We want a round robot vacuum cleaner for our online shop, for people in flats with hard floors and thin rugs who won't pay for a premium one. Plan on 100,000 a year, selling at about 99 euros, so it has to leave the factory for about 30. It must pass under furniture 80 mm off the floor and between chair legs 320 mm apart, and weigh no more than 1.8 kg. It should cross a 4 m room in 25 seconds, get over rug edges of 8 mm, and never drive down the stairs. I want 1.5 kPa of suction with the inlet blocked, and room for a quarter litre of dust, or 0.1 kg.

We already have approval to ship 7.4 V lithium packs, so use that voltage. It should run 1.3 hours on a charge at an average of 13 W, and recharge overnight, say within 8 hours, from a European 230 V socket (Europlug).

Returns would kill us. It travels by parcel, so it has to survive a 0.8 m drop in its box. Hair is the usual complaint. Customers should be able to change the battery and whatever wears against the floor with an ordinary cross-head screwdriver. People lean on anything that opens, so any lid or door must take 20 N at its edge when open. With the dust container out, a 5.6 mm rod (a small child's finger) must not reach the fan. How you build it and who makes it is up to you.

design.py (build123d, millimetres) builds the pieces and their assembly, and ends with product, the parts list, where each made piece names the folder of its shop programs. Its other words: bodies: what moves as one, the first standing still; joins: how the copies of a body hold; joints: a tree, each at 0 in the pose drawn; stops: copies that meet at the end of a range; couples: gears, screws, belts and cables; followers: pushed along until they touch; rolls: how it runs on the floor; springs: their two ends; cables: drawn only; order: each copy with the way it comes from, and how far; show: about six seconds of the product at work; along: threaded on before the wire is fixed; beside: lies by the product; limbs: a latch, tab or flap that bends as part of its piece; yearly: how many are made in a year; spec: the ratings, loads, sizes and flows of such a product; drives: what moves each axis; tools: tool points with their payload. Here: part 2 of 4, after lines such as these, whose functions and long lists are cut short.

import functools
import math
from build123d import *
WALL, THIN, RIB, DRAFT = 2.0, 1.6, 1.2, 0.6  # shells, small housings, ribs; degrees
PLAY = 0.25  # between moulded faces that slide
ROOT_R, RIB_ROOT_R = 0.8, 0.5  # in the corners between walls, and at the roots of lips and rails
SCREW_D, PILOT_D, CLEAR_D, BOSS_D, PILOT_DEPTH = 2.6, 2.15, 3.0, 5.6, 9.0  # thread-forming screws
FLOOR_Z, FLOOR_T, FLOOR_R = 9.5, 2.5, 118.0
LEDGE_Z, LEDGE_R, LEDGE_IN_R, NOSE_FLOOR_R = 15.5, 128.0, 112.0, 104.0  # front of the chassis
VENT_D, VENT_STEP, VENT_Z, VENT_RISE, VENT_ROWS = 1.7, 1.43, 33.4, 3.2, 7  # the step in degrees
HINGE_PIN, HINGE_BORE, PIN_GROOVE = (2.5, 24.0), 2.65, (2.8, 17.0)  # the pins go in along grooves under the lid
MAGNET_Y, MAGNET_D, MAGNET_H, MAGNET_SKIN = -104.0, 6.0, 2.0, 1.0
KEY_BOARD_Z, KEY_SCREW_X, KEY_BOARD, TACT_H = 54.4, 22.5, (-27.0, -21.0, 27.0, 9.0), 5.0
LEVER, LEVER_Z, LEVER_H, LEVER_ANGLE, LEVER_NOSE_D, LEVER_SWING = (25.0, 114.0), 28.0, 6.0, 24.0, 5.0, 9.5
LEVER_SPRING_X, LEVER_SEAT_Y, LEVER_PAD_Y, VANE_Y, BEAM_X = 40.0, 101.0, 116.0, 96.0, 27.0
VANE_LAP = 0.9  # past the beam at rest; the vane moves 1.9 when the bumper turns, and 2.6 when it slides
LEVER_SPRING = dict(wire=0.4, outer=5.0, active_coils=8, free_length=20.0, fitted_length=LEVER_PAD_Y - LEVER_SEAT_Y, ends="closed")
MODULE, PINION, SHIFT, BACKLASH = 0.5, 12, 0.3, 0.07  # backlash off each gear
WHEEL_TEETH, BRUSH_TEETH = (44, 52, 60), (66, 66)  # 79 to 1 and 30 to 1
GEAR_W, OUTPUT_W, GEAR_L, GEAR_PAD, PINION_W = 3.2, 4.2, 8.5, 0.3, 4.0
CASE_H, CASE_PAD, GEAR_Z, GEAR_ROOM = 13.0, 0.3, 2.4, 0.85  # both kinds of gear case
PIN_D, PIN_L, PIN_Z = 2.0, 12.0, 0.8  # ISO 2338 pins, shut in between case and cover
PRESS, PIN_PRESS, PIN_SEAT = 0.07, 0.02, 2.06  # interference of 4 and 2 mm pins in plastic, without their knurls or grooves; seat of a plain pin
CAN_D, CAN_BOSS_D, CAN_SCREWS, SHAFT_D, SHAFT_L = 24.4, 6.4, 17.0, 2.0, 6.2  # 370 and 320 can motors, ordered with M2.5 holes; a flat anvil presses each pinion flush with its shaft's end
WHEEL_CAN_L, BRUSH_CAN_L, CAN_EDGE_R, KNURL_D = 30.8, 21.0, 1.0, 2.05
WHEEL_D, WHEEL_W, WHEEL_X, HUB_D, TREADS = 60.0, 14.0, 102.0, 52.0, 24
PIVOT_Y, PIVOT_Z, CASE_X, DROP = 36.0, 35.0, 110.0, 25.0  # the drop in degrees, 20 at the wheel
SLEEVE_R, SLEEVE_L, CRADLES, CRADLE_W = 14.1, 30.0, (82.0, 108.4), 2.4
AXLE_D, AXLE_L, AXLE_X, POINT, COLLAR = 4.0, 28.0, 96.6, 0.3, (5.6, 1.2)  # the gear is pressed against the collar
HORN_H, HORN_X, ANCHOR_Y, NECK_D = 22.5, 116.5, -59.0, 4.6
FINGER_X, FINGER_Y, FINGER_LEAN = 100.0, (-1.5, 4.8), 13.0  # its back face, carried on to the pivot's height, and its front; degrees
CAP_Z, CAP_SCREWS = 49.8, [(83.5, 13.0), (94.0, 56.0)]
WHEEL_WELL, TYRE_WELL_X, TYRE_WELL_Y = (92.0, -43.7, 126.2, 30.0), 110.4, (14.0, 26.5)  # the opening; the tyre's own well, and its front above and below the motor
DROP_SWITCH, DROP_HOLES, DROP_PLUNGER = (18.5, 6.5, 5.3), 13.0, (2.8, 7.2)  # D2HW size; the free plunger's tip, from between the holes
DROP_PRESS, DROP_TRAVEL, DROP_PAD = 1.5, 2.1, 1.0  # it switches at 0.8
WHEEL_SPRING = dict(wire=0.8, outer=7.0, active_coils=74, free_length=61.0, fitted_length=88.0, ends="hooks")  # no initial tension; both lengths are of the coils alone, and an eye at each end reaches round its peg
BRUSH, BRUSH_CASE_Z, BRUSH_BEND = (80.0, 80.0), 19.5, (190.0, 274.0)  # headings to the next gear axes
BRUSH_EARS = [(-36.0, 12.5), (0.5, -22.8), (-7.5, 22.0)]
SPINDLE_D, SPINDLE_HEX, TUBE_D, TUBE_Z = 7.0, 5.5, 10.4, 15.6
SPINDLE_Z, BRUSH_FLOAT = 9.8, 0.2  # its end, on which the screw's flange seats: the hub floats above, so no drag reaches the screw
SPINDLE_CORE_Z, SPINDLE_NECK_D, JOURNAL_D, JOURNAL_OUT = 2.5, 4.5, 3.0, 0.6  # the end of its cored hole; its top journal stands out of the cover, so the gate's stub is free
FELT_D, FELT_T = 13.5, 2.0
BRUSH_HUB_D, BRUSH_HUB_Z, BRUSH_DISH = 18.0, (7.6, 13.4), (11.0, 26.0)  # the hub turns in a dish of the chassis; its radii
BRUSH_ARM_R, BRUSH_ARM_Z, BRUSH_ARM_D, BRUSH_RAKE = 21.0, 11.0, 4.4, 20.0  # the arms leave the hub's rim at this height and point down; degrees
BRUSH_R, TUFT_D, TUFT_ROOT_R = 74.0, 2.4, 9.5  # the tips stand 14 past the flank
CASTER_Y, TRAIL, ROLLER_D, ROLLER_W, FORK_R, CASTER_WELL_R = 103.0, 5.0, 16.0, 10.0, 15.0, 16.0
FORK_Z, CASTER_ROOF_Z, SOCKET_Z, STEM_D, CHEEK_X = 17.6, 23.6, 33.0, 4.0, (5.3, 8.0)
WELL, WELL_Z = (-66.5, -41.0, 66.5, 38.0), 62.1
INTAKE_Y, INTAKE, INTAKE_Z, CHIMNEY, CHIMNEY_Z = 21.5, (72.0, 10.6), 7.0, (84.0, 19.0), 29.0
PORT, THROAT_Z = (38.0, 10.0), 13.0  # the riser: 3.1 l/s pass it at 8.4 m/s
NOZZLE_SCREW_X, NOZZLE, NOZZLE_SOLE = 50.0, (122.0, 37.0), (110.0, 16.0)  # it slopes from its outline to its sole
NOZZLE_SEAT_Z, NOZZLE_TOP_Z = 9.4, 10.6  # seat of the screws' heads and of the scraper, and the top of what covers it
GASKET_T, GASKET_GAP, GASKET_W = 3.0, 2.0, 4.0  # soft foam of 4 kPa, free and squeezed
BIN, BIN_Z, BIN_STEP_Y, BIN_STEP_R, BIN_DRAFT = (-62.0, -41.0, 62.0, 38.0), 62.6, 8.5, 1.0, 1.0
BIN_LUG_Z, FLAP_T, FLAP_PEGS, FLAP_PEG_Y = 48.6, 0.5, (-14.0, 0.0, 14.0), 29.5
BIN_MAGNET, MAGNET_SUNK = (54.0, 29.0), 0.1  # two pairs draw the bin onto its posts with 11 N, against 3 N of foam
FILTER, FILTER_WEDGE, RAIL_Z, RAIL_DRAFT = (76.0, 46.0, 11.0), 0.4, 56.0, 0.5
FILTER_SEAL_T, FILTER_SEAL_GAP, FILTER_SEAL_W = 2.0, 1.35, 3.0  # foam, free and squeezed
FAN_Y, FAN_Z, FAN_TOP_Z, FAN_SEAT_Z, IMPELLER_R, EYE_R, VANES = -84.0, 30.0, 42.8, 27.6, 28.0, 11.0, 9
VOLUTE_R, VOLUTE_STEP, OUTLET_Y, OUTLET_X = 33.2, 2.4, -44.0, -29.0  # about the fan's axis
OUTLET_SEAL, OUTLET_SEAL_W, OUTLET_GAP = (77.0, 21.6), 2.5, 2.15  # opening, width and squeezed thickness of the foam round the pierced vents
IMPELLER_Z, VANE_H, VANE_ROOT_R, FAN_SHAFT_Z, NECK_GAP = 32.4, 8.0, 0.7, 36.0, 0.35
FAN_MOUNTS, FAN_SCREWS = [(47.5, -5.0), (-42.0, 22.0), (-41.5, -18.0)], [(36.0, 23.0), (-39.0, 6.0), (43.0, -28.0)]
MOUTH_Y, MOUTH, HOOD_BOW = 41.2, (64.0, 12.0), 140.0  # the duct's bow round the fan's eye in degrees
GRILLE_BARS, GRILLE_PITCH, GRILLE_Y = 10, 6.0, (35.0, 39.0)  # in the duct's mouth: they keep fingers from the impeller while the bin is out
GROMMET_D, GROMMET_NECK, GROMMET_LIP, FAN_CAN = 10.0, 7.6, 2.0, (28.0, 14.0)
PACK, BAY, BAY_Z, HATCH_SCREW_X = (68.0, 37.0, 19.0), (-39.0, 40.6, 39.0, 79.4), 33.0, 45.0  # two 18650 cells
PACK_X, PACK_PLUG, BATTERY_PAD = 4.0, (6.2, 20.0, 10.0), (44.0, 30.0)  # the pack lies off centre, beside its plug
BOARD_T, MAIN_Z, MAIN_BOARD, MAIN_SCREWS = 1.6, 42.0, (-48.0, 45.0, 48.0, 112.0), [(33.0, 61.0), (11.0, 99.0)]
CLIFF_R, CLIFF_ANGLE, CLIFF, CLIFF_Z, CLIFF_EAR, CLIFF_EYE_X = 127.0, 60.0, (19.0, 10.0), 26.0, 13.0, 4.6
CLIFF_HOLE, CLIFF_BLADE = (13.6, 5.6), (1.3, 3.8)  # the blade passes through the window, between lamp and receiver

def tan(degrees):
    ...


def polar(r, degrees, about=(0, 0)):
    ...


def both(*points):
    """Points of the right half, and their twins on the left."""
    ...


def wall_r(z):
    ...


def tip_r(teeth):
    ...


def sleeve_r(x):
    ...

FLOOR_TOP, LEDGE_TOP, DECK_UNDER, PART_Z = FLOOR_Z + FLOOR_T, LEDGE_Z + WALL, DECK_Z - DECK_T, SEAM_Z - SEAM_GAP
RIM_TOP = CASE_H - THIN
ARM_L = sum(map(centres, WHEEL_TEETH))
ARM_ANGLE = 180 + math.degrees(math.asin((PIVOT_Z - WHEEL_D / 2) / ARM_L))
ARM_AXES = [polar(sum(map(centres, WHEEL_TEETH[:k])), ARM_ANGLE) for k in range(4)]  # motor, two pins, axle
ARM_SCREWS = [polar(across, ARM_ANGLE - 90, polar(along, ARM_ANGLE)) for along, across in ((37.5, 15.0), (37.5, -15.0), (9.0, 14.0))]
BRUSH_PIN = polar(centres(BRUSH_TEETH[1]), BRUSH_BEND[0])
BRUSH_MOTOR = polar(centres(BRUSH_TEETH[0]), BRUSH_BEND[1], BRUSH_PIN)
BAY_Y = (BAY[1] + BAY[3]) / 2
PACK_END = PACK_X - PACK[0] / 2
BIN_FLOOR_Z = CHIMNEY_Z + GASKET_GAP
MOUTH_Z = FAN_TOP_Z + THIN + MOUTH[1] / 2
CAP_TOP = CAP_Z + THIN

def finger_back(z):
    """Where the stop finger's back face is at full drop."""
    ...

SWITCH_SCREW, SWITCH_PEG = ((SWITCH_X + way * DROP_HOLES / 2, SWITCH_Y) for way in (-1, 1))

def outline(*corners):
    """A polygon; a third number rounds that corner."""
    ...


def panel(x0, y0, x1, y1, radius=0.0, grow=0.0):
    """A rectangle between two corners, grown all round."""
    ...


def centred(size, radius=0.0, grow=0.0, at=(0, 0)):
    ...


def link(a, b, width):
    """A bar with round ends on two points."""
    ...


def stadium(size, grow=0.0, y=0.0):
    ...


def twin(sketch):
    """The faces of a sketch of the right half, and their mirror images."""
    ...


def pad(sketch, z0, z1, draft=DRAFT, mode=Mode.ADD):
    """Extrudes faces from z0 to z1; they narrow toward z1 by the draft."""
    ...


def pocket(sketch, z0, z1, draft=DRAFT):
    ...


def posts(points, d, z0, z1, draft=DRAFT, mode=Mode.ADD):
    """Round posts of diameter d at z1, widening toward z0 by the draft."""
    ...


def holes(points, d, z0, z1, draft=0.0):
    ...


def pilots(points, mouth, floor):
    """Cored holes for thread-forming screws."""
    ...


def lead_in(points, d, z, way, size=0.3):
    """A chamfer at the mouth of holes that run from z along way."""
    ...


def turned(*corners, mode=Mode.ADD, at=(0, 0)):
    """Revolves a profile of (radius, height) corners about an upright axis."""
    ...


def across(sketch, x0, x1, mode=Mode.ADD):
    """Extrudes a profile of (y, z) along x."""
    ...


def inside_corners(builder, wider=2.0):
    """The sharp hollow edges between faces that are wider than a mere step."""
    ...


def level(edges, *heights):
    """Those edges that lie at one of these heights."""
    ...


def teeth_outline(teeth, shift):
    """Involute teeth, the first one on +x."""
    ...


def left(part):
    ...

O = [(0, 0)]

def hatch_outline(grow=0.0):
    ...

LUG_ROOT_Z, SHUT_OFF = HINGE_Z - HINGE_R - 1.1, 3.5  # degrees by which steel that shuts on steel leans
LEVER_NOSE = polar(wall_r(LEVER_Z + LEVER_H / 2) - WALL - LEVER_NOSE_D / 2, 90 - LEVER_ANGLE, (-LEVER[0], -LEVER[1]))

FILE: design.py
def make_right_lever():
    half, seat, spring_x, vane_y = LEVER_H / 2, LEVER_PAD_Y - LEVER[1], LEVER_SPRING_X - LEVER[0], VANE_Y - LEVER[1]
    with BuildPart() as lever:
        with BuildSketch() as plan:
            Circle(BOSS_D / 2 + 2)
            add(link((0, 0), LEVER_NOSE, 2.4))
            add(panel(spring_x - 3, seat, spring_x + 3, seat + 2.4))
            with Locations(LEVER_NOSE):
                Circle(LEVER_NOSE_D / 2)
        pad(plan.sketch, -half, half, 0)
        pad(panel(-1.2, vane_y, 1.2, -3), -2, 2, 0)
        pad(panel(-3, vane_y - 0.9, BEAM_X - LEVER[0] + VANE_LAP, vane_y + 0.9), -2, 0, 0)
        pad(panel(-3, vane_y - 0.9, BEAM_X - LEVER[0] + VANE_LAP, vane_y + 0.9), 0, MAIN_Z - 4 - LEVER_Z)
        with Locations(Plane.XZ.offset(-seat) * Pos(spring_x, 0, 1.5)):
            Cone(1.9, 1.5, 3)
        holes(O, BOSS_D + 0.45, -half, half)
        holes([LEVER_NOSE], 2, half, -half + 1.5)
    return lever.part


def make_left_lever():
    return left(make_right_lever())


def make_spring(outer, wire, fitted_length, **_):
    with BuildPart() as spring:
        posts(O, outer, 0, fitted_length, 0)
        holes(O, outer - 2 * wire, 0, fitted_length)
    return spring.part


def make_lever_spring():
    return make_spring(**LEVER_SPRING)


def make_wheel_spring():
    return make_spring(**WHEEL_SPRING)


# ---------------------------------------------------------------- gears
def make_pinion():
    with BuildPart() as pinion:
        pad(teeth_outline(PINION, SHIFT), 0, PINION_W, 0)
        holes(O, SHAFT_D, 0, PINION_W)  # reamed H7; the shaft's knurl cuts into it
        lead_in(O, SHAFT_D, PINION_W, -1)
    return pinion.part


def rim_r(teeth):
    return tip_r(teeth) - 2.25 * MODULE - 1.4


def toothed_disc(teeth, width):
    """A wheel of teeth with its web in the middle and three ribs a side."""
    rim, deep = rim_r(teeth), (width - THIN) / 2
    with BuildSketch() as recess:
        Circle(rim)
        Circle(4.2, mode=Mode.SUBTRACT)
        with PolarLocations(rim / 2, 3):
            Rectangle(rim + 1, 1, mode=Mode.SUBTRACT)
    pad(teeth_outline(teeth, -SHIFT), 0, width, 0)
    pocket(recess.sketch, 0, deep, 0)
    pocket(recess.sketch, width, width - deep, 0)


def compound_gear(teeth):
    with BuildPart() as gear:
        toothed_disc(teeth, GEAR_W)
        pad(teeth_outline(PINION, SHIFT), GEAR_W, GEAR_L, 0)
        posts(O, 4.6, 0, -GEAR_PAD, 0)
        holes(O, PIN_D + 0.15, -1, GEAR_L)
        lead_in(O, PIN_D + 0.15, -GEAR_PAD, 1)
    return gear.part


def make_first_gear():
    return compound_gear(WHEEL_TEETH[0])


def make_second_gear():
    return compound_gear(WHEEL_TEETH[1])


def make_brush_gear():
    return compound_gear(BRUSH_TEETH[0])


def make_axle_gear():
    with BuildPart() as gear:
        toothed_disc(WHEEL_TEETH[2], OUTPUT_W)
        posts(O, 7.6, OUTPUT_W, GEAR_L)
        holes(O, AXLE_D - PRESS, -1, GEAR_L)
        holes(O, COLLAR[0] + 0.3, -1, COLLAR[1] - GEAR_PAD)
        lead_in(O, AXLE_D - PRESS, COLLAR[1] - GEAR_PAD, 1)
    return gear.part


def make_spindle_gear():
    base = BRUSH_CASE_Z + GEAR_Z
    shoulder, tip = BRUSH_HUB_Z[1] + BRUSH_FLOAT - base, SPINDLE_Z - base
    neck, top = RIM_TOP - 0.2 - GEAR_Z, CASE_H + JOURNAL_OUT - GEAR_Z
    with BuildPart() as gear:
        toothed_disc(BRUSH_TEETH[1], OUTPUT_W)
        posts(O, SPINDLE_NECK_D, OUTPUT_W, neck)  # its shoulder takes the thrust
        posts(O, JOURNAL_D, neck, top)
        chamfer(level(gear.edges(), top), POINT)
        posts(O, SPINDLE_D + 1.4, 0, -GEAR_PAD, 0)
        posts(O, SPINDLE_D - 0.3, 0, shoulder)
        with BuildSketch() as hexagon:
            RegularPolygon(SPINDLE_HEX / 2, 6, major_radius=False)
        pad(hexagon.sketch, shoulder, tip)
        pilots(O, tip, SPINDLE_CORE_Z)
    return gear.part


def can_screws(at, heading):
    return [polar(CAN_SCREWS / 2, heading + turn, at) for turn in (90, -90)]


def motor_seat(at, heading, z0, z1):
    holes([at], CAN_BOSS_D + 0.1, z0, z1)
    holes(can_screws(at, heading), 2.8, z0, z1)


# ---------------------------------------------------------------- wheel module
def arm_outline(grow=0.0):
    """Round the motor and the axle gear; grow 0 is the outside of the case."""
    r0, r1 = SLEEVE_R + grow, tip_r(WHEEL_TEETH[2]) + GEAR_ROOM + 1.8 + grow
    lean = 90 + math.degrees(math.asin((r1 - r0) / ARM_L))
    near, far = ([polar(r, ARM_ANGLE + turn, at) for turn in (lean, middle, -lean)] for r, at, middle in ((r0, (0, 0), 180), (r1, ARM_AXES[3], 0)))
    with BuildSketch() as sketch:
        with BuildLine():
            ThreePointArc(*near), ThreePointArc(*far), Line(near[0], far[0]), Line(near[2], far[2])
        make_face()
    return sketch.sketch


def make_right_gear_case():
    horn, neck_z = [(0, HORN_H)], HORN_X - CASE_X
    with BuildPart() as case:
        pad(arm_outline(), 0, RIM_TOP)
        pad(outline((-3.2, SLEEVE_R - 1), (3.2, SLEEVE_R - 1), (3.2, HORN_H + 3.2, 3.1), (-3.2, HORN_H + 3.2, 3.1)), 0, 2.4)
        pad(panel(-0.9, SLEEVE_R - 1, 0.9, HORN_H - 4), 0, RIM_TOP - 1)
        pocket(arm_outline(-THIN - 0.1), RIM_TOP, THIN)
        fillet(level(case.edges(), THIN), ROOT_R)
        posts(ARM_SCREWS, BOSS_D - 0.4, 0, RIM_TOP)
        pilots(ARM_SCREWS, RIM_TOP, THIN)
        # peg of the spring, whose eye slides on from its end and is kept by a flanged screw
        posts(horn, NECK_D, 0, RIM_TOP)
        pilots(horn, RIM_TOP, THIN)
        # sleeve round the motor, which is the pivot, and the stop finger
        posts(O, 2 * sleeve_r(CASE_X - SLEEVE_L), 0, -SLEEVE_L)
        back, front, root = FINGER_Y[0] - 0.05, FINGER_Y[1] + 0.05, SLEEVE_R - 1.3
        pad(outline((back + root * tan(FINGER_LEAN), root), (front, root - 0.6), (front, HORN_H - 0.3), (back + (HORN_H - 0.3) * tan(FINGER_LEAN), HORN_H - 0.3)), 0, FINGER_X - CASE_X)
        holes(O, CAN_D + 0.15, -SLEEVE_L, 0, 0.5)
        fillet(level(inside_corners(case), 0).filter_by(lambda edge: (edge @ 0.5).length < CAN_D / 2 + 0.5), ROOT_R)  # the can's own edge is rounder
        motor_seat((0, 0), ARM_ANGLE, 0, THIN)
        # gear pins and the axle's bush
        posts(ARM_AXES[1:3], 4.6, THIN, THIN + CASE_PAD, 0)
        holes(ARM_AXES[1:3], PIN_SEAT, PIN_Z, THIN + CASE_PAD)
        posts(ARM_AXES[3:], 7.4, -3, THIN + CASE_PAD, 0)
        fillet(level(inside_corners(case), 0).sort_by(Axis.X)[0], ROOT_R)
        holes(ARM_AXES[3:], AXLE_D + 0.15, -3, THIN + CASE_PAD)
        lead_in(ARM_AXES[3:], AXLE_D + 0.15, THIN + CASE_PAD, -1)
    return case.part


def make_left_gear_case():
    return left(make_right_gear_case())


def make_right_gear_cover():
    with BuildPart() as cover:
        with BuildSketch() as plate:
            add(arm_outline(-0.12))
            with Locations(*ARM_SCREWS):
                Circle(BOSS_D / 2)
        pad(plate.sketch, RIM_TOP, CASE_H, 0)
        with BuildSketch() as lap:
            add(arm_outline(-THIN - 0.25))
            add(arm_outline(-THIN - 1.25), mode=Mode.SUBTRACT)
            with Locations(*ARM_SCREWS):
                Circle(BOSS_D / 2 + 1.5, mode=Mode.SUBTRACT)
        pad(lap.sketch, RIM_TOP, RIM_TOP - 0.6, 0)
        posts(O, 4.6, CASE_H, CASE_H + 0.6, 0)
        posts(ARM_AXES[1:3], 4.6, CASE_H, CASE_H + 1, 0)
        posts(ARM_AXES[1:3], 4.6, RIM_TOP, RIM_TOP - CASE_PAD, 0)
        posts(ARM_AXES[3:], 7.4, RIM_TOP - CASE_PAD, CASE_H + 2, 0)
        holes(ARM_AXES[1:3], PIN_SEAT, RIM_TOP - 1, CASE_H)
        holes(ARM_AXES[3:], AXLE_D + 0.15, RIM_TOP - 1, CASE_H + 2)  # an anvil backs the axle through it while the wheel is pressed on
        lead_in(ARM_AXES[3:], AXLE_D + 0.15, RIM_TOP - CASE_PAD, 1)
        lead_in(ARM_AXES[1:3], PIN_SEAT, RIM_TOP - CASE_PAD, 1)
        holes(ARM_SCREWS, CLEAR_D, RIM_TOP, CASE_H)
    return cover.part


def make_left_gear_cover():
    return left(make_right_gear_cover())


def make_right_pivot_cap():
    x0, x1, back, front = CRADLES[0] - CRADLE_W / 2, CRADLES[1] + CRADLE_W / 2, PIVOT_Y - 16.3, PIVOT_Y + 16.3
    well = (WHEEL_WELL[0], WHEEL_WELL[1], TYRE_WELL_X, TYRE_WELL_Y[0])
    with BuildPart() as cap:
        with BuildSketch() as plate:
            add(panel(x0, back, x1, front))
            add([link(screw, (screw[0], PIVOT_Y), 8) for screw in CAP_SCREWS])
            add([panel(*well, 2, 1.9), panel(CAP_SCREWS[0][0], well[3] - 1, x1, PIVOT_Y)])
        pad(plate.sketch, CAP_Z, CAP_TOP, 0)
        pad(panel(*well, 2, 1.7), CAP_TOP, WELL_Z)  # carries the tyre's well on from the chassis up to the deck
        pocket(panel(*well, 2, 0.15), WELL_Z, CAP_Z)
        pad([panel(x - CRADLE_W / 2, back, x + CRADLE_W / 2, front) for x in CRADLES], CAP_Z, PIVOT_Z + 0.1)
        posts([SWITCH_SCREW], BOSS_D, CAP_Z, CAP_Z - 4.4)
        for x, play, width in (*((x, 0.15, CRADLE_W + 1) for x in CRADLES), (SWITCH_SCREW[0], 0.6, BOSS_D + 1)):
            with Locations(Plane.YZ.offset(x) * Pos(PIVOT_Y, PIVOT_Z)):
                Cylinder(sleeve_r(x) + play, width, mode=Mode.SUBTRACT)
        pocket(panel(FINGER_X - 0.5, finger_back(CAP_TOP), x1 + 1, PIVOT_Y + FINGER_Y[1]), CAP_TOP, PIVOT_Z, 0)
        posts([SWITCH_SCREW, SWITCH_PEG], BOSS_D - 0.4, CAP_TOP, CAP_TOP + DROP_PAD, 0)
        posts([SWITCH_PEG], 3.1, CAP_TOP + DROP_PAD, CAP_TOP + DROP_PAD + 2.5, 0)
        holes([SWITCH_SCREW], PILOT_D, PIVOT_Z, CAP_TOP + DROP_PAD)
        holes(CAP_SCREWS, CLEAR_D, CAP_Z, CAP_TOP)
    return cap.part


def make_left_pivot_cap():
    return left(make_right_pivot_cap())


HUB_FLANGE, HUB_GRIP = 1.2, 6.5


def make_wheel_hub():
    half, boss_top = WHEEL_W / 2, CASE_X - WHEEL_X - 3.3
    with BuildPart() as hub:
        turned((0, -half), (HUB_D / 2 + 1, -half), (HUB_D / 2 + 1, HUB_FLANGE - half), (HUB_D / 2 + 0.15, HUB_FLANGE - half), (HUB_D / 2 - 0.15, half),
               (HUB_D / 2 - 1.7, half), (HUB_D / 2 - 2, 1.8 - half, 0.8), (0, 1.8 - half))
        with BuildSketch() as spokes:
            with PolarLocations(HUB_D / 4 + 1, 8):
                Rectangle(HUB_D / 2 - 4, 1.4)
        pad(spokes.sketch, 1.8 - half, boss_top - 1.5)
        posts(O, 12.6, 1.8 - half, half + 0.4, 1)  # skirt against hair
        holes(O, 10, half + 0.4, 1.8 - half, 1)
        posts(O, 7.2, 1.8 - half, boss_top, 1)
        seat = AXLE_X - WHEEL_X + HUB_GRIP
        holes(O, AXLE_D - PRESS, seat, AXLE_X - WHEEL_X)  # blind: the wheel is pressed until the axle meets its floor
        holes(O, AXLE_D + 0.15, boss_top, seat, 1)
        lead_in(O, AXLE_D + 0.25, boss_top, -1)
        with BuildSketch() as keys:  # the tyre is moulded round them
            with PolarLocations(HUB_D / 2, 8):
                Rectangle(1.6, 1.4)
        pad(keys.sketch, HUB_FLANGE - half, half - 3)
    return hub.part


def make_tyre():
    half, hub = WHEEL_W / 2, make_wheel_hub()
    with BuildPart() as tyre:
        turned((HUB_D / 2 - 1, -half), (WHEEL_D / 2 - 0.07, -half, 1), (WHEEL_D / 2, 0), (WHEEL_D / 2 - 0.07, half, 1), (HUB_D / 2 - 1, half))
        add(hub, mode=Mode.SUBTRACT)
        for way, start in ((1, 0), (-1, 180 / TREADS)):
            with BuildSketch() as grooves:
                with PolarLocations(WHEEL_D / 2, TREADS, start):
                    Rectangle(2.8, 2.6)
            pocket(grooves.sketch, way * half, 0)
    return tyre.part


COLLAR_Z = CASE_X + GEAR_Z - GEAR_PAD - AXLE_X


def make_axle():
    with BuildPart() as axle:
        posts(O, AXLE_D, 0, AXLE_L, 0)
        chamfer(axle.edges().filter_by(GeomType.CIRCLE), POINT)
        posts(O, COLLAR[0], COLLAR_Z, COLLAR_Z + COLLAR[1], 0)
    return axle.part


# ---------------------------------------------------------------- brush drive
def brush_outline(grow=0.0):
    """Round both gears and the motor; grow 0 is the outside of the case."""
    gear_r = tip_r(BRUSH_TEETH[0]) + GEAR_ROOM + THIN + grow
    with BuildSketch() as sketch:
        Circle(gear_r)
        with Locations(BRUSH_PIN):
            Circle(gear_r)
        with Locations(Pos(*BRUSH_MOTOR) * Rot(0, 0, 90)):
            Circle(13.6 + grow)
    return sketch.sketch


def brush_ears():
    near = lambda ear: min(((0, 0), BRUSH_PIN), key=lambda axis: math.dist(axis, ear))
    return [link(ear, near(ear), BOSS_D + 1) for ear in BRUSH_EARS]


def make_right_brush_case():
    with BuildPart() as case:
        pad(brush_outline(), RIM_TOP, 0)
        fillet(level(case.edges(), 0), ROOT_R + THIN)
        pad(brush_ears(), RIM_TOP, RIM_TOP - THIN, 0)
        pocket(brush_outline(-THIN), RIM_TOP, THIN)
        fillet(level(case.edges(), THIN), ROOT_R)
        holes(BRUSH_EARS, CLEAR_D, RIM_TOP - THIN, RIM_TOP)
        posts([BRUSH_PIN], 4.6, THIN, THIN + CASE_PAD, 0)
        holes([BRUSH_PIN], PIN_SEAT, PIN_Z, THIN + CASE_PAD)
        posts(O, TUBE_D, THIN + CASE_PAD, TUBE_Z - BRUSH_CASE_Z)
        fillet(level(inside_corners(case), 0), ROOT_R)
        holes(O, SPINDLE_D, THIN + CASE_PAD, TUBE_Z - BRUSH_CASE_Z, DRAFT)
        lead_in(O, SPINDLE_D + 0.2, THIN + CASE_PAD, -1)
    return case.part


def make_left_brush_case():
    return left(make_right_brush_case())


def make_right_brush_cover():
    with BuildPart() as cover:
        pad([brush_outline(), *brush_ears()], RIM_TOP, CASE_H, 0)
        with BuildSketch() as lap:
            add(brush_outline(-THIN - 0.15))
            add(brush_outline(-THIN - 1.15), mode=Mode.SUBTRACT)
            with Locations(*can_screws(BRUSH_MOTOR, BRUSH_BEND[1])):
                Circle(4, mode=Mode.SUBTRACT)
        pad(lap.sketch, RIM_TOP, RIM_TOP - 0.6, 0)
        posts([BRUSH_PIN], 4.6, RIM_TOP - CASE_PAD, CASE_H + 1, 0)
        holes([BRUSH_PIN], PIN_SEAT, RIM_TOP - 1, CASE_H)
        lead_in([BRUSH_PIN], PIN_SEAT, RIM_TOP - CASE_PAD, 1)
        holes(O, JOURNAL_D + PLAY, RIM_TOP - 1, CASE_H)
        holes(BRUSH_EARS, CLEAR_D, RIM_TOP, CASE_H)
        motor_seat(BRUSH_MOTOR, BRUSH_BEND[1], RIM_TOP, CASE_H)
    return cover.part


def make_left_brush_cover():
    return left(make_right_brush_cover())


ARM_HEADINGS = (0, 120, 240)


def arm_z(r):
    return BRUSH_ARM_Z - (r - BRUSH_HUB_D / 2) * tan(BRUSH_RAKE)


def along_arm(heading, r):
    return Plane((*polar(r, heading), arm_z(r)), z_dir=(*polar(1, heading), -tan(BRUSH_RAKE)))


def make_brush_hub():
    (low, high), rim = BRUSH_HUB_Z, BRUSH_HUB_D / 2
    with BuildPart() as hub:
        with Locations(*(along_arm(a, rim - 1.5) for a in ARM_HEADINGS)):
            Cylinder(BRUSH_ARM_D / 2, BRUSH_ARM_R, align=(Align.CENTER, Align.CENTER, Align.MIN))
        posts(O, 2 * BRUSH_ARM_R, 0, high, 0, Mode.INTERSECT)
        turned((0, low), (5.6, low), (rim, BRUSH_ARM_Z - 0.5), (rim, BRUSH_ARM_Z), (rim - 0.1, high), (0, high))  # the cone rides over what it meets
        turned((5.4, high), (5.5, BRUSH_ARM_Z + 0.2), (7.1, BRUSH_ARM_Z + 0.2), (7.2, high), mode=Mode.SUBTRACT)
        with Locations(*(along_arm(a, TUFT_ROOT_R) for a in ARM_HEADINGS)):
            Cylinder(TUFT_D / 2, BRUSH_ARM_R, align=(Align.CENTER, Align.CENTER, Align.MIN), mode=Mode.SUBTRACT)
        with BuildSketch() as hexagon:
            RegularPolygon(SPINDLE_HEX / 2 + 0.08, 6, major_radius=False)
        pocket(hexagon.sketch, high, SPINDLE_Z)
        holes(O, 8.6, low, SPINDLE_Z)
    return hub.part


def make_felt_washer():
    with BuildPart() as washer:
        posts(O, FELT_D, 0, FELT_T, 0)
        holes(O, SPINDLE_D, 0, FELT_T)
    return washer.part


# ---------------------------------------------------------------- caster
def make_caster_fork():
    axle_z, top = ROLLER_D / 2, FORK_Z + 1.8
    with BuildPart() as fork:
        turned((0, top), (FORK_R - 0.15, top, 2.5), (FORK_R, FLOOR_Z), (FORK_R - 1.4, FLOOR_Z), (FORK_R - 1.55, FORK_Z, 1), (0, FORK_Z))
        cheek = outline((-TRAIL - 3.5, FORK_Z + 0.5), (-TRAIL - 3.2, axle_z - 3.2, 3), (-TRAIL + 3.2, axle_z - 3.2, 3), (2, FORK_Z + 0.5))
        with BuildPart():
            across(cheek, -CHEEK_X[1] - 1, CHEEK_X[1] + 1)
            pad(twin(panel(CHEEK_X[0] - 0.1, -12, CHEEK_X[1] + 0.1, 4)), FORK_Z + 0.5, 0, mode=Mode.INTERSECT)
        posts(O, STEM_D + 3.6, top, CASTER_ROOF_Z)
        holes(O, STEM_D - PRESS, FORK_Z, CASTER_ROOF_Z)
        lead_in(O, STEM_D - PRESS, FORK_Z, 1)
        with Locations(Plane.YZ * Pos(-TRAIL, axle_z)):
            Cylinder((PIN_D - PIN_PRESS) / 2, 2 * CHEEK_X[1] + 1, mode=Mode.SUBTRACT)
    return fork.part


def make_caster_roller():
    half, r = ROLLER_W / 2, ROLLER_D / 2
    with BuildPart() as roller:
        with BuildSketch(Plane.XZ):
            with BuildLine():
                ThreePointArc((r - 1.6, -half), (r, 0), (r - 1.6, half))
                Polyline((r - 1.6, half), (0, half), (0, -half), (r - 1.6, -half))
            make_face()
        revolve(axis=Axis.Z)
        for way in (1, -1):
            turned((2.6, way * half), (r - 2.9, way * half), (r - 3, way), (2.7, way), mode=Mode.SUBTRACT)
        holes(O, PIN_D + 0.2, -half, half)
    return roller.part


STEM_HEAD, CLIP_Z, CLIP_GROOVE = (6.4, 1.2), SOCKET_Z + 0.2, (3.2, 0.65)  # DIN 6799
STEM_TOP = CLIP_Z + 2.2


def make_caster_stem():
    with BuildPart() as stem:
        r, top = STEM_D / 2, STEM_TOP
        turned((0, FORK_Z - STEM_HEAD[1]), (STEM_HEAD[0] / 2, FORK_Z - STEM_HEAD[1], 0.5), (STEM_HEAD[0] / 2, FORK_Z), (r, FORK_Z), (r, CLIP_Z), (CLIP_GROOVE[0] / 2, CLIP_Z),
               (CLIP_GROOVE[0] / 2, CLIP_Z + CLIP_GROOVE[1]), (r, CLIP_Z + CLIP_GROOVE[1]), (r, top - POINT), (r - POINT, top), (0, top))
    return stem.part


# ---------------------------------------------------------------- intake, bin and filter
def air_way(wall=0.0):
    """The funnel from the slot up to the bin's floor."""
    throat = (PORT[0] + 0.4, PORT[1] + 0.4)
    rows = ((INTAKE_Z + wall, INTAKE), (THROAT_Z + wall, throat), (CHIMNEY_Z, PORT))
    return loft([Pos(0, 0, z) * centred(size, 3, wall) for z, size in rows], ruled=True, mode=Mode.PRIVATE)


def make_nozzle():
    screws, seat = both((NOZZLE_SCREW_X, 0)), NOZZLE_SEAT_Z
    with BuildPart() as hollow:
        loft([Pos(0, 0, INTAKE_Z + THIN) * centred(NOZZLE_SOLE, 4, -0.6), Pos(0, 0, FLOOR_Z) * centred((NOZZLE[0] - 6, NOZZLE[1] - 7), 6)])
        pad([panel(-INTAKE[0] / 2 - THIN, SCRAPER_Y - SCRAPER[2] - THIN, INTAKE[0] / 2 + THIN, INTAKE[1] / 2 + THIN, 2), *twin(centred((NOZZLE[0] / 2 - NOZZLE_SCREW_X + 5, 9), 2, at=(NOZZLE_SCREW_X + 3.6, 0)))],
            INTAKE_Z, FLOOR_Z + 1, mode=Mode.SUBTRACT)
    with BuildPart() as nozzle:
        loft([Pos(0, 0, INTAKE_Z) * centred(NOZZLE_SOLE, 4), Pos(0, 0, FLOOR_Z - 0.6) * centred(NOZZLE, 8)])  # ramps all round, 10 degrees ahead and behind
        pad(centred(NOZZLE, 8), FLOOR_Z - 0.6, FLOOR_Z, 0)
        add(hollow.part, mode=Mode.SUBTRACT)
        posts(screws, BOSS_D + 3, FLOOR_Z - 0.3, NOZZLE_TOP_Z)  # over the screws' heads
        pad(panel(-INTAKE[0] / 2 - 0.4, SCRAPER_Y - SCRAPER[2] - RIB, INTAKE[0] / 2 + 0.4, SCRAPER_Y + 0.8), FLOOR_Z - 0.3, NOZZLE_TOP_Z)  # over the scraper's groove
        add(air_way(THIN))
        add(air_way(), mode=Mode.SUBTRACT)
        pocket(panel(-SCRAPER[0] / 2 - 0.2, SCRAPER_Y - SCRAPER[2] - 0.1, SCRAPER[0] / 2 + 0.2, SCRAPER_Y), INTAKE_Z, seat, 0)
        holes(screws, BOSS_D, INTAKE_Z, seat)
        holes(screws, CLEAR_D, seat, NOZZLE_TOP_Z)
    return nozzle.part


SCRAPER, SCRAPER_Y = (INTAKE[0] - 2, NOZZLE_SEAT_Z - 0.4, 1.0), -INTAKE[1] / 2 - THIN  # it stands in a groove behind the slot


def make_scraper():
    with BuildPart() as scraper:
        pad(centred(SCRAPER[:2], 0.5), 0, SCRAPER[2], 0)
    return scraper.part


def gasket(size, radius, width=GASKET_W, thickness=GASKET_T):
    with BuildPart() as frame:
        pad(centred(size, radius, width), 0, thickness, 0)
        pocket(centred(size, radius), 0, thickness, 0)
    return frame.part


def make_intake_gasket():
    return gasket(PORT, 3)


def make_duct_gasket():
    return gasket(MOUTH, 1)


FILTER_SEAL = (FILTER[0] - 2 * FILTER_SEAL_W, FILTER[1] - 2 * FILTER_SEAL_W)


def make_filter_gasket():
    return gasket(FILTER_SEAL, 0.5, FILTER_SEAL_W, FILTER_SEAL_T)


def bin_back(z, inside=False):
    return BIN[1] + (BIN_Z - z) * tan(BIN_DRAFT) + THIN * inside


@functools.cache
def bin_form(inside=False):
    """The bin, filled, with its floor stepped over the intake; or the room inside it."""
    w = THIN * inside
    with BuildPart() as form:
        pad(panel(*BIN, 5, -w), BIN_Z, FLOOR_TOP + w, BIN_DRAFT)
        across(outline((BIN_STEP_Y - w - 0.5, 0), (50, 0), (50, BIN_FLOOR_Z + w), (BIN_STEP_Y - w, BIN_FLOOR_Z + w, BIN_STEP_R + w)), -70, 70, Mode.SUBTRACT)
        fillet(form.edges().filter_by(lambda edge: (edge @ 0.5).Z < BIN_FLOOR_Z + THIN + 0.1), ROOT_R + THIN - w)
    return form.part


def make_bin():
    rail_x, rail_y = FILTER[0] / 2 + 0.2, bin_back(FLOOR_TOP + THIN, True) + FILTER_SEAL_GAP + FILTER[2] + FILTER_WEDGE + 0.02
    with BuildPart() as dust_bin:
        add(bin_form())
        pad(twin(panel(BIN[2] - 1, -6, BIN[2] + 1, 6)), BIN_Z, BIN_LUG_Z)  # lugs for the cover's hooks
        add(bin_form(inside=True), mode=Mode.SUBTRACT)
        pad(twin(outline((rail_x, BIN[1] + 1), (rail_x + 2, BIN[1] + 1), (rail_x + 2, rail_y + 2), (rail_x - 3, rail_y + 2), (rail_x - 3, rail_y), (rail_x, rail_y))), FLOOR_TOP + THIN, RAIL_Z, RAIL_DRAFT)
        fillet(inside_corners(dust_bin, 1.5), RIB_ROOT_R)
        fillet(dust_bin.faces().sort_by(Axis.Z)[-1].inner_wires()[0].edges(), RIB_ROOT_R + 0.1)  # leads the cover's lip in, and clears its root
        posts(both(BIN_MAGNET), MAGNET_D + 2.6, BIN_FLOOR_Z + THIN, BIN_FLOOR_Z + MAGNET_H + THIN, 0)
        holes(both(BIN_MAGNET), MAGNET_D + 0.15, BIN_FLOOR_Z, BIN_FLOOR_Z + MAGNET_SUNK + MAGNET_H)
        pocket(centred(PORT, 3, at=(0, INTAKE_Y)), BIN_FLOOR_Z, BIN_FLOOR_Z + THIN, 0)
        posts([(x, FLAP_PEG_Y) for x in FLAP_PEGS], 2.8, BIN_FLOOR_Z + THIN, BIN_FLOOR_Z + THIN + 2.5, 0)
        extrude(Plane.XZ.offset(-BIN[1]) * centred(MOUTH, 1, -0.5, (0, MOUTH_Z)), -2.5, mode=Mode.SUBTRACT)
    return dust_bin.part


GRIP, GRIP_DEPTH, HOOK_X, HOOK_Z = (4.0, -18.0, 26.0, 2.0), 12.0, BIN[2] + 1.15, BIN_LUG_Z - 0.1


def barb_windows():
    """The room over each barb, which a blade of the mould leaves upward."""
    return [loft([Pos(0, 0, z) * panel(side * (HOOK_X - inward), -half, side * (HOOK_X + outward), half) for z, inward, outward, half in ((HOOK_Z, 1.2, 0.2, 4.3), (BIN_Z + THIN, 2, 0.37, 5.1))],
                 mode=Mode.PRIVATE) for side in (1, -1)]


def make_bin_cover():
    top = BIN_Z + THIN
    with BuildPart() as cover:
        pad([panel(*BIN, 5), panel(-HOOK_X - THIN, -9, HOOK_X + THIN, 9)], BIN_Z, top, 0)
        with BuildSketch() as lip:
            add(panel(*BIN, 5, -THIN - 0.15))
            add(panel(*BIN, 5, -THIN - 1.35), mode=Mode.SUBTRACT)
        pad(twin(panel(*GRIP, 5, THIN)), BIN_Z, top - GRIP_DEPTH, 3)  # finger wells
        pocket(twin(panel(*GRIP, 5, 0.08)), top, top - GRIP_DEPTH + THIN, 3)
        fillet(inside_corners(cover), ROOT_R)
        fillet(level(cover.edges(), top - GRIP_DEPTH), ROOT_R + THIN)
        pad(lip.sketch, BIN_Z, BIN_Z - 2.7, 0)
        fillet(inside_corners(cover, 1), RIB_ROOT_R)
        pad(twin(panel(30, BIN[1] + 5, 30 + RIB, BIN[1] + 13)), BIN_Z, FLOOR_TOP + THIN + FILTER[1] + 0.4, 0)  # they keep the filter down
        pad(twin(panel(HOOK_X, -9, HOOK_X + THIN, 9)), BIN_Z, HOOK_Z - 6)  # hooks, whose tips take a fingernail
        barb = (-1.05, HOOK_Z), (0.4, HOOK_Z), (0.4, HOOK_Z - 3.2), (-1.05, HOOK_Z - 0.4)
        for side in (1, -1):
            extrude(Plane.XZ * outline(*((side * (HOOK_X + x), z) for x, z in barb)), 4, both=True)
        add(barb_windows(), mode=Mode.SUBTRACT)
    return cover.part


FLAP = (-PORT[0] / 2 - 2.5, INTAKE_Y - PORT[1] / 2 - 2.5, PORT[0] / 2 + 2.5, FLAP_PEG_Y + 4.6)
FLAP_Z, FLAP_ROOT_Y = BIN_FLOOR_Z + THIN, INTAKE_Y + PORT[1] / 2


def make_flap():
    with BuildPart() as flap:
        pad(panel(*FLAP, 2), FLAP_Z, FLAP_Z + FLAP_T, 0)
        holes([(x, FLAP_PEG_Y) for x in FLAP_PEGS], 3, FLAP_Z, FLAP_Z + FLAP_T)
    return flap.part


FILTER_ROOM = (FILTER[0] - 2 * THIN, FILTER[1] - 2 * THIN)

def make_filter_frame():
    with BuildPart() as frame:
        pad(centred(FILTER[:2], 2), 0, FILTER[2])
        pocket(centred(FILTER_ROOM, 0.5), 0, FILTER[2] - RIB)
        with BuildSketch() as screen:
            with GridLocations(11.6, 10, 6, 4):
                RectangleRounded(10, 8.4, 1)
        pocket(screen.sketch, FILTER[2], FILTER[2] - RIB, 0)
        low, high = FILTER[1] / 2 - 2, FILTER[1] / 2 + FLOOR_TOP + THIN - RAIL_Z  # runners wedge it between the bin's rails and its back
        rise = lambda y: FILTER[2] + FILTER_WEDGE + (FILTER[1] / 2 - y) * tan(BIN_DRAFT + RAIL_DRAFT)
        for side in (1, -1):
            across(outline((low, FILTER[2]), (low - 1, rise(low - 1)), (high, rise(high)), (high, FILTER[2])), *sorted(side * (FILTER[0] / 2 - x) for x in (1.6, 0.4)))
    return frame.part


# ---------------------------------------------------------------- fan
OUTLET_HALF = VOLUTE_R + 2.5 * VOLUTE_STEP


def volute(grow=0.0, mouth=-60.0):
    """A spiral of three arcs that opens into the exhaust; grow 0 is the inside of its wall."""
    h = VOLUTE_STEP / 2
    with BuildSketch() as sketch:
        with BuildLine():
            last = CenterArc((h, -h), VOLUTE_R + 2 * VOLUTE_STEP + grow, 0, 90)
            CenterArc((h, h), VOLUTE_R + VOLUTE_STEP + grow, 90, 90)
            first = CenterArc((-h, h), VOLUTE_R + grow, 180, math.degrees(math.acos((grow - OUTLET_X - h) / (VOLUTE_R + grow))))
            Polyline(first @ 1, (OUTLET_X - grow, -25 + 0.4 * grow), (-OUTLET_HALF - grow, -35 + 0.4 * grow), (-OUTLET_HALF - grow, mouth), (OUTLET_HALF + grow, mouth), last @ 0)
        make_face()
    return sketch.sketch


def outlet_r(z):
    """The fan's outlet follows the shell's wall, a gasket's thickness inside it."""
    return wall_r(z) - WALL - OUTLET_GAP


def trim_outlet():
    return turned((0, 20), (outlet_r(20), 20), (outlet_r(70), 70), (0, 70), mode=Mode.INTERSECT, at=(0, -FAN_Y))


def ears(points, d):
    return [link(point, (0.75 * point[0], 0.75 * point[1]), d) for point in points]


FOAM = (2 * OUTLET_HALF - 0.4, 12.0, 6.0)
FOAM_AT = (0, OUTLET_Y + 0.3 + FOAM[2], FAN_Z + THIN + FOAM[1] / 2)
VENT_MID_Z = VENT_Z + (VENT_ROWS - 1) * VENT_RISE / 2
PLENUM_Z = VENT_MID_Z + OUTLET_SEAL[1] / 2 + 0.2


def make_fan_base():
    floor, h = FAN_Z + THIN, VOLUTE_STEP / 2
    with BuildPart() as room:
        with BuildSketch() as plan:
            add(volute(0.05, -62))
            SlotArc(Edge.make_three_point_arc(*(polar(VOLUTE_R + 0.8, a, (-h, h)) for a in (205, 255, 300))), 1.5, mode=Mode.SUBTRACT)  # the tongue
            fillet(plan.vertices().sort_by_distance((OUTLET_X, -20, 0))[0], 1.2)
        pad(plan.sketch, FAN_TOP_Z, floor)
        fillet(level(room.edges(), floor), ROOT_R)
    with BuildPart() as base:
        pad(volute(1.7), FAN_Z, FAN_TOP_Z)
        pad(ears(FAN_MOUNTS, GROMMET_D + 2), FAN_Z, floor, 0)
        pad([link(point, (0.92 * point[0], 0.92 * point[1]), 1.6) for point in FAN_SCREWS], FAN_Z, FAN_TOP_Z)
        add(room.part, mode=Mode.SUBTRACT)
        trim_outlet()
        pegs = [(x, OUTLET_Y - 0.5) for x in (-24, 0, 24)] + [(x, FOAM_AT[1] + 0.8) for x in (-28, 31)]  # before and behind the foam
        pad([centred((1.5, 1.6), at=peg) for peg in pegs], floor, floor + 6)
        posts(FAN_SCREWS, BOSS_D - 0.4, FAN_Z, FAN_TOP_Z)
        pilots(FAN_SCREWS, FAN_TOP_Z, floor)
        holes(FAN_MOUNTS, GROMMET_NECK, FAN_Z, floor)
        posts(O, FAN_CAN[0], FAN_Z, FAN_SEAT_Z, 3)
        holes(O, FAN_CAN[0] - 2 * THIN, floor, FAN_SEAT_Z + THIN, 3)
        fillet(level(inside_corners(base), FAN_Z, FAN_SEAT_Z + THIN), ROOT_R)
        motor_seat((0, 0), 0, FAN_SEAT_Z, floor)
    return base.part


def hood_outline(grow=0.0, mouth=MOUTH_Y):
    """From the bin's outlet to the fan's eye; grow 0 is the inside of its wall."""
    x, r = MOUTH[0] / 2 + grow, 18 + grow
    with BuildSketch() as sketch:
        with BuildLine():
            bow = CenterArc((0, 0), r, 270 - HOOD_BOW / 2, HOOD_BOW)
            knee = (bow @ 1).Y + (x - (bow @ 1).X) * tan(HOOD_BOW / 2)
            Polyline(bow @ 1, (x, knee), (x, mouth), (-x, mouth), (-x, knee), bow @ 0)
        make_face()
    return sketch.sketch


def mouth_face(z):
    """The duct's mouth leans as the bin's back does."""
    return MOUTH_Y - (z - MOUTH_Z) * tan(BIN_DRAFT)


def plenum_room():
    """The room that opens the outlet to the upper vents, carried on past its mouth."""
    with BuildPart() as room:
        pad(panel(-OUTLET_HALF, -62, OUTLET_HALF, OUTLET_Y, ROOT_R + 0.2), FAN_TOP_Z, PLENUM_Z)
        fillet(level(room.edges(), PLENUM_Z), ROOT_R)
    return room.part


def make_fan_plate():
    top, frame_x = FAN_TOP_Z + THIN, MOUTH[0] / 2 + GASKET_W
    with BuildPart() as plenum:
        pad(panel(-OUTLET_HALF - THIN, -64, OUTLET_HALF + THIN, OUTLET_Y + THIN + 0.2, ROOT_R + THIN + 0.2), FAN_TOP_Z, PLENUM_Z + THIN)
        fillet(level(plenum.edges(), PLENUM_Z + THIN), ROOT_R + THIN)
        pad(panel(-OUTLET_HALF - 4, -68, OUTLET_HALF + 4, OUTLET_Y + 4), FAN_TOP_Z, top, 0)
        fillet(inside_corners(plenum, 1), ROOT_R)
        pad(volute(1.6), FAN_TOP_Z, PLENUM_Z + 2 * THIN, 0, Mode.INTERSECT)  # its root runs out at the plate's edge
    with BuildPart() as plate:
        pad([volute(1.6), *ears(FAN_SCREWS, BOSS_D + 0.4), panel(-frame_x, 20, frame_x, mouth_face(top))], FAN_TOP_Z, top, 0)
        pad(panel(-frame_x, mouth_face(top) - THIN, frame_x, mouth_face(top)), FAN_TOP_Z, top - GASKET_W, 0)
        fillet(inside_corners(plate), ROOT_R)
        add(plenum.part)
        add(plenum_room(), mode=Mode.SUBTRACT)
        trim_outlet()
        with BuildSketch() as lip:  # centres the plate, and with it the gap round the impeller's neck
            add(volute(-0.08))
            add(volute(-1.28), mode=Mode.SUBTRACT)
            add(panel(-50, -70, 50, -10), mode=Mode.SUBTRACT)
        pad(lip.sketch, FAN_TOP_Z, FAN_TOP_Z - 1.2, 0)
        with BuildSketch() as step:  # locates the duct for welding
            add(hood_outline(-0.1, 37))
            add(hood_outline(-1.1, 39), mode=Mode.SUBTRACT)
        pad(step.sketch, top, top + 1, 0)
        with BuildSketch() as sill:  # its notches hold the feet of the duct's bars
            add(centred((MOUTH[0] - RIB, 3), at=(0, sum(GRILLE_Y) / 2)))
            with GridLocations(GRILLE_PITCH, 0, GRILLE_BARS, 1):
                add(link((0, GRILLE_Y[0]), (0, GRILLE_Y[1]), RIB), mode=Mode.SUBTRACT)
        pad(sill.sketch, top, top + RIB)
        holes(O, 2 * (EYE_R + RIB + NECK_GAP), FAN_TOP_Z, top)
        holes(FAN_SCREWS, CLEAR_D, FAN_TOP_Z, top)
    return plate.part


def hood_room():
    """The room inside the duct, carried on past its mouth."""
    base = FAN_TOP_Z + THIN
    with BuildPart() as room:
        pad(hood_outline(0, MOUTH_Y + 3), base, base + MOUTH[1], SHUT_OFF)
        fillet(level(room.edges(), base + MOUTH[1]), ROOT_R)
    return room.part


def make_fan_duct():
    base, frame_x = FAN_TOP_Z + THIN, MOUTH[0] / 2 + GASKET_W
    roof = base + MOUTH[1]
    with BuildPart() as duct:
        pad(hood_outline(THIN, MOUTH_Y + 4), base, roof + THIN, SHUT_OFF)  # its walls lean as the steel that shuts on their ends must
        fillet(level(duct.edges(), roof + THIN), ROOT_R + THIN)
        pad(panel(-frame_x, MOUTH_Y - 2, frame_x, MOUTH_Y + 1), base, roof + GASKET_W, BIN_DRAFT)
        add(hood_room(), mode=Mode.SUBTRACT)
        across(outline((mouth_face(40), 40), (50, 40), (50, 70), (mouth_face(70), 70)), -50, 50, Mode.SUBTRACT)
        with BuildSketch() as grille:
            with GridLocations(GRILLE_PITCH, 0, GRILLE_BARS, 1):
                add(link((0, GRILLE_Y[0]), (0, GRILLE_Y[1]), RIB))
        pad(grille.sketch, roof, base)
        fillet(level(duct.edges(Select.LAST), roof), RIB_ROOT_R)
    return duct.part


OUTLET_SEAL_R = outlet_r(VENT_MID_Z)
OUTLET_SEAL_ARC = math.degrees((OUTLET_SEAL[0] + 2 * OUTLET_SEAL_W) / (OUTLET_SEAL_R + GASKET_T / 2))


def make_outlet_gasket():
    (length, high), w = OUTLET_SEAL, OUTLET_SEAL_W
    with BuildPart() as frame:
        for arc, half, mode in ((OUTLET_SEAL_ARC, high / 2 + w, Mode.ADD), (OUTLET_SEAL_ARC * length / (length + 2 * w), high / 2, Mode.SUBTRACT)):
            with BuildSketch(Plane.XZ.rotated((0, 0, -90 - arc / 2))):
                add(panel(OUTLET_SEAL_R, -half, OUTLET_SEAL_R + GASKET_T, half))
            revolve(axis=Axis.Z, revolution_arc=arc, mode=mode)
    return frame.part


def make_impeller():
    disc = IMPELLER_Z + 1.4
    with BuildPart() as impeller:
        turned((0, IMPELLER_Z - 2), (2.8, IMPELLER_Z - 2), (2.9, IMPELLER_Z), (IMPELLER_R + 2, IMPELLER_Z), (IMPELLER_R + 2, disc), (4.5, disc), (2.9, disc + 1.6), (2.3, disc + 3.6, 0.8), (0, disc + 3.6))
        with BuildSketch() as vanes:  # swept back from a clockwise spin
            for a in (k * 360 / VANES for k in range(VANES)):
                SlotArc(Edge.make_three_point_arc(polar(EYE_R + 0.8, a), polar(19.5, a + 36), polar(IMPELLER_R - 0.8, a + 58)), 1.3)
        pad(vanes.sketch, disc, IMPELLER_Z + VANE_H, 1)
        fillet(level(inside_corners(impeller, 1), disc), VANE_ROOT_R)
        posts(O, 2 * IMPELLER_R, 0, FAN_TOP_Z, 0, Mode.INTERSECT)  # the fillets run out at the rim
        holes(O, SHAFT_D - PIN_PRESS, IMPELLER_Z - 2, FAN_SHAFT_Z)  # blind: the shaft's end sets its height
        lead_in(O, SHAFT_D - PIN_PRESS, IMPELLER_Z - 2, 1)
    return impeller.part


def make_shroud():
    z = IMPELLER_Z + VANE_H
    with BuildPart() as shroud:
        turned((EYE_R, z), (IMPELLER_R - 0.1, z), (IMPELLER_R - 0.1, z - 0.7), (IMPELLER_R + 0.9, z - 0.7), (IMPELLER_R + 0.9, z + RIB), (EYE_R + 1.2, z + RIB, 0.5),
               (EYE_R + 1.15, z + 3.8), (EYE_R + 0.06, z + 3.8))
    return shroud.part


def make_exhaust_foam():
    with BuildPart() as foam:
        pad(centred(FOAM[:2], 0.5), 0, FOAM[2], 0)
    return foam.part


# ---------------------------------------------------------------- battery, boards and sensors
def make_hatch():
    with BuildPart() as hatch:
        pad(hatch_outline(-0.35), FLOOR_Z, FLOOR_TOP, 0)
        pad(panel(PACK_END - 0.5 - THIN, BAY_Y - 8, PACK_END - 0.5, BAY_Y + 8), FLOOR_TOP, FLOOR_TOP + 9)
        holes(both((HATCH_SCREW_X, BAY_Y)), CLEAR_D, FLOOR_Z, FLOOR_TOP)
    return hatch.part


def make_battery_pad():
    with BuildPart() as foam:
        pad(centred(BATTERY_PAD, 2), 0, GASKET_T, 0)
    return foam.part


def bare_board(sketch, screws):
    with BuildPart() as board:
        pad(sketch, 0, BOARD_T, 0)
        holes(screws, CLEAR_D, 0, BOARD_T)
    return board.part


CLIFF_BOARD = (-CLIFF[0] / 2, -CLIFF[1] / 2 + 1, CLIFF_EAR + 3.8, CLIFF[1] / 2 - 1)


def make_main_board():
    return bare_board(panel(*MAIN_BOARD, 3), both(*MAIN_SCREWS))


def make_button_board():
    return bare_board(panel(*KEY_BOARD, 2), both((KEY_SCREW_X, 0)))


def make_cliff_board():
    return bare_board(panel(*CLIFF_BOARD, 3), [(CLIFF_EAR, 0)])


CLIFF_PANE = (CLIFF[0] - 2.8, CLIFF[1] - 2.8)


def make_cliff_holder():
    with BuildPart() as holder:
        pad(centred(CLIFF, 1.5), CLIFF_Z, LEDGE_TOP)
        pad(link((CLIFF[0] / 2 - 2, 0), (CLIFF_EAR, 0), BOSS_D + 1), CLIFF_Z, CLIFF_Z - THIN, 0)
        pocket(twin(panel(0.7, -CLIFF[1] / 2 + 2, CLIFF[0] / 2 - 2, CLIFF[1] / 2 - 2, 1)), CLIFF_Z, LEDGE_TOP)
        pocket(centred(CLIFF_PANE, 0.8, 0.1), LEDGE_TOP, LEDGE_TOP + 1.1, 0)
        pocket(centred((CLIFF[0] + 1, 3)), LEDGE_TOP, LEDGE_TOP + 1.1, 0)  # room for the stub of the window's gate, either way round
        pad(centred(CLIFF_BLADE), LEDGE_TOP + 1.1, LEDGE_Z + 0.2, 0)
        holes([(CLIFF_EAR, 0)], CLEAR_D, CLIFF_Z - THIN, CLIFF_Z)
    return holder.part


def make_cliff_window():
    with BuildPart() as window:
        pad(centred(CLIFF_PANE, 0.8), LEDGE_TOP, LEDGE_TOP + 1, 0)
        pad(centred(CLIFF_HOLE, 1, -0.12), LEDGE_TOP, LEDGE_Z + 0.2, 0)
        pocket(centred(CLIFF_HOLE, 1.5, -1.2), LEDGE_TOP + 1, LEDGE_Z + 1.4, 0)
        pocket(centred(CLIFF_BLADE, grow=0.15), LEDGE_TOP + 1, LEDGE_Z, 0)
    return window.part


# ---------------------------------------------------------------- bought parts
def pan_screw(d, length, head_d, head_h, point):
    with BuildPart() as screw:
        turned((0, -length), (0.1 * d if point > 1 else d / 2 - point, -length), (d / 2, point - length), (d / 2, 0), (head_d / 2, 0), (head_d / 2, 0.55 * head_h), (0.33 * head_d, head_h), (0, head_h))
        pocket([centred((0.5 * head_d, 0.6)), centred((0.6, 0.5 * head_d))], head_h, 0.45 * head_h, 0)
    return screw.part


def make_screw():
    return pan_screw(SCREW_D, 8, 4.9, 2.16, 2.08)


def make_long_screw():
    return pan_screw(SCREW_D, 10, 4.9, 2.16, 2.08)


def make_switch_screw():
    return pan_screw(SCREW_D, 12, 4.9, 2.16, 2.08)


def make_motor_screw():
    return pan_screw(2.5, 4, 5, 2.1, 0.3)


def make_flange_screw():
    with BuildPart() as screw:
        add(make_screw())
        posts(O, 8, 0, 0.6, 0)
    return screw.part


def dowel(length, d=PIN_D, point=POINT):
    with BuildPart() as pin:
        posts(O, d, 0, length, 0)
        chamfer(pin.edges().filter_by(GeomType.CIRCLE), point)
    return pin.part


def make_pin():
    return dowel(PIN_L, point=0.2)


def make_hinge_pin():  # its knurl lies in the outer knuckle, and isn't drawn
    return dowel(HINGE_PIN[1], HINGE_PIN[0], 0.5)


def make_roller_pin():  # its knurl lies in a cheek, and isn't drawn
    return dowel(2 * CHEEK_X[1])


def make_clip():
    with BuildPart() as clip:
        posts(O, 7, 0, 0.6, 0)
        holes(O, CLIP_GROOVE[0], 0, 0.6)
        pocket(panel(0, -1.35, 4, 1.35), 0, 0.6, 0)
    return clip.part


def make_magnet():
    with BuildPart() as magnet:
        posts(O, MAGNET_D, 0, MAGNET_H, 0)
        chamfer(magnet.edges().filter_by(GeomType.CIRCLE), 0.15)
    return magnet.part


def can(d, length, bore):
    """A motor's case, with its face on z = 0, its bearings and two tapped holes."""
    turned((0, -length), (d / 2, -length), (d / 2, 0, CAN_EDGE_R), (0, 0))
    posts(O, CAN_BOSS_D, 0, THIN, 0)
    holes(O, bore, -length + 2.5, -3.5)
    holes(O, SHAFT_D + 0.04, -length, THIN)
    holes(can_screws((0, 0), 0), 2.5, 0, -3.2)


def armature(length, bore, shaft_l, tail=0.0):
    posts(O, SHAFT_D, -length + 0.2 - tail, shaft_l - POINT, 0)
    posts(O, SHAFT_D - 2 * POINT, shaft_l - POINT, shaft_l, 45)
    posts(O, bore - 0.8, -length + 3.2, -4.2, 0)
    posts(O, 4, -length + 2.6, -3.6, 0)


def knurl():
    posts(O, KNURL_D, SHAFT_L - 3.6, SHAFT_L - 0.6, 0)  # its ridges aren't drawn


def make_wheel_motor():
    with BuildPart() as motor:
        can(CAN_D, WHEEL_CAN_L, 18)
        posts(O, CAN_D - 0.6, -WHEEL_CAN_L, -WHEEL_CAN_L - BOARD_T, 0)  # Hall sensor board with its socket
        holes(O, 6, -WHEEL_CAN_L, -WHEEL_CAN_L - BOARD_T)
        pad(panel(-6, 7, 6, 10), -WHEEL_CAN_L - BOARD_T, -WHEEL_CAN_L - 5.6, 0)
    return motor.part


def make_wheel_rotor():
    with BuildPart() as rotor:
        armature(WHEEL_CAN_L, 18, SHAFT_L, 5.4)
        knurl()
        posts(O, 12, -WHEEL_CAN_L - 2.4, -WHEEL_CAN_L - 5, 0)  # magnet disc
    return rotor.part


def make_brush_motor():
    with BuildPart() as motor:
        can(CAN_D, BRUSH_CAN_L, 18)
        pad([centred((0.5, 2), at=(x, 0)) for x in (-8.5, 8.5)], -BRUSH_CAN_L, -BRUSH_CAN_L - 2.5, 0)
    return motor.part


def make_brush_rotor():
    with BuildPart() as rotor:
        armature(BRUSH_CAN_L, 18, SHAFT_L)
        knurl()
    return rotor.part


def make_fan_motor():
    with BuildPart() as motor:
        can(*FAN_CAN, 20)
    return motor.part


def make_fan_rotor():
    with BuildPart() as rotor:
        armature(FAN_CAN[1], 20, FAN_SHAFT_Z - FAN_SEAT_Z)
    return rotor.part


def make_grommet():
    r, neck = GROMMET_D / 2, GROMMET_NECK / 2
    with BuildPart() as grommet:
        turned((NECK_D / 2, -GROMMET_LIP), (r, -GROMMET_LIP, 0.6), (r, 0), (neck, 0), (neck, THIN), (r, THIN), (r, THIN + GROMMET_LIP, 0.6), (NECK_D / 2, THIN + GROMMET_LIP))
    return grommet.part


def make_tuft():
    """Straight, its tips would lie 12 under the floor: the floor bends them up until they lie on it."""
    neck, strand = BRUSH_ARM_R + 4, 0.22
    with BuildPart() as tuft:
        with Locations(along_arm(0, TUFT_ROOT_R)):
            Cylinder(TUFT_D / 2, (neck - TUFT_ROOT_R) / math.cos(math.radians(BRUSH_RAKE)), align=(Align.CENTER, Align.CENTER, Align.MIN))
        for k in range(-3, 4):
            root, tip = Vector(neck - 1.2, 0.27 * k, arm_z(neck - 1.2) + 0.4 * (-1) ** k), Vector(*polar(BRUSH_R, 1.5 * k), strand)
            way = Vector(tip.X - root.X, tip.Y - root.Y).normalized()
            landing = Vector(root.X, root.Y, strand) + way * (root.Z - strand) / tan(BRUSH_RAKE / 2)
            path = Wire([Edge.make_tangent_arc(root, way - (0, 0, tan(BRUSH_RAKE)), landing), Edge.make_line(landing, tip)])
            sweep(Plane(root, z_dir=path % 0) * Face(Wire.make_circle(strand)), path)
    return tuft.part


def make_filter():
    pleats, deep = 18, 7
    step = (FILTER_ROOM[0] - 2) / pleats / 2
    ridge = [(1 - FILTER_ROOM[0] / 2 + k * step, deep * (k % 2) * 0.8) for k in range(2 * pleats + 1)]
    with BuildPart() as element:
        pad(centred(FILTER_ROOM, 0.5, -0.15), 0, deep, 0)
        pocket(centred(FILTER_ROOM, grow=-1.2), 0, deep, 0)
        extrude(Plane.XZ * outline(*ridge, *((x, z + 1.4) for x, z in ridge[::-1])), FILTER_ROOM[1] / 2 - 1, both=True)
    return element.part


def make_battery():
    with BuildPart() as pack:
        across(stadium(PACK[1:]), -PACK[0] / 2, PACK[0] / 2)
        fillet(pack.edges().filter_by(lambda e: abs(abs(e.center().X) - PACK[0] / 2) < 1e-6), 1.5)
    return pack.part


def make_battery_connector():
    w, length, h = PACK_PLUG
    with BuildPart() as pair:  # plug and socket, mated
        pad(panel(-w / 2, -length / 2, w / 2, length / 2 - 5), 0, h, 0)
        pad(panel(1 - w / 2, length / 2 - 5, w / 2 - 1, length / 2), 0.8, h - 0.8, 0)
    return pair.part


def make_drop_switch():
    w, deep, h = DROP_SWITCH
    back, x = (DROP_HOLES - w) / 2, DROP_PLUNGER[0]
    with BuildPart() as switch:
        pad(panel(-w / 2, back, w / 2, back + deep, 1.5), -h / 2, h / 2, 0)
        pad([panel(leg - 0.45, back - 3, leg + 0.45, back) for leg in (-4, 0, 4)], -0.25, 0.25, 0)
        holes(both((DROP_HOLES / 2, 0)), 3.3, -h / 2, h / 2)
        pocket(panel(x - 1, -1, x + 1, deep), -1, 1, 0)
    return switch.part
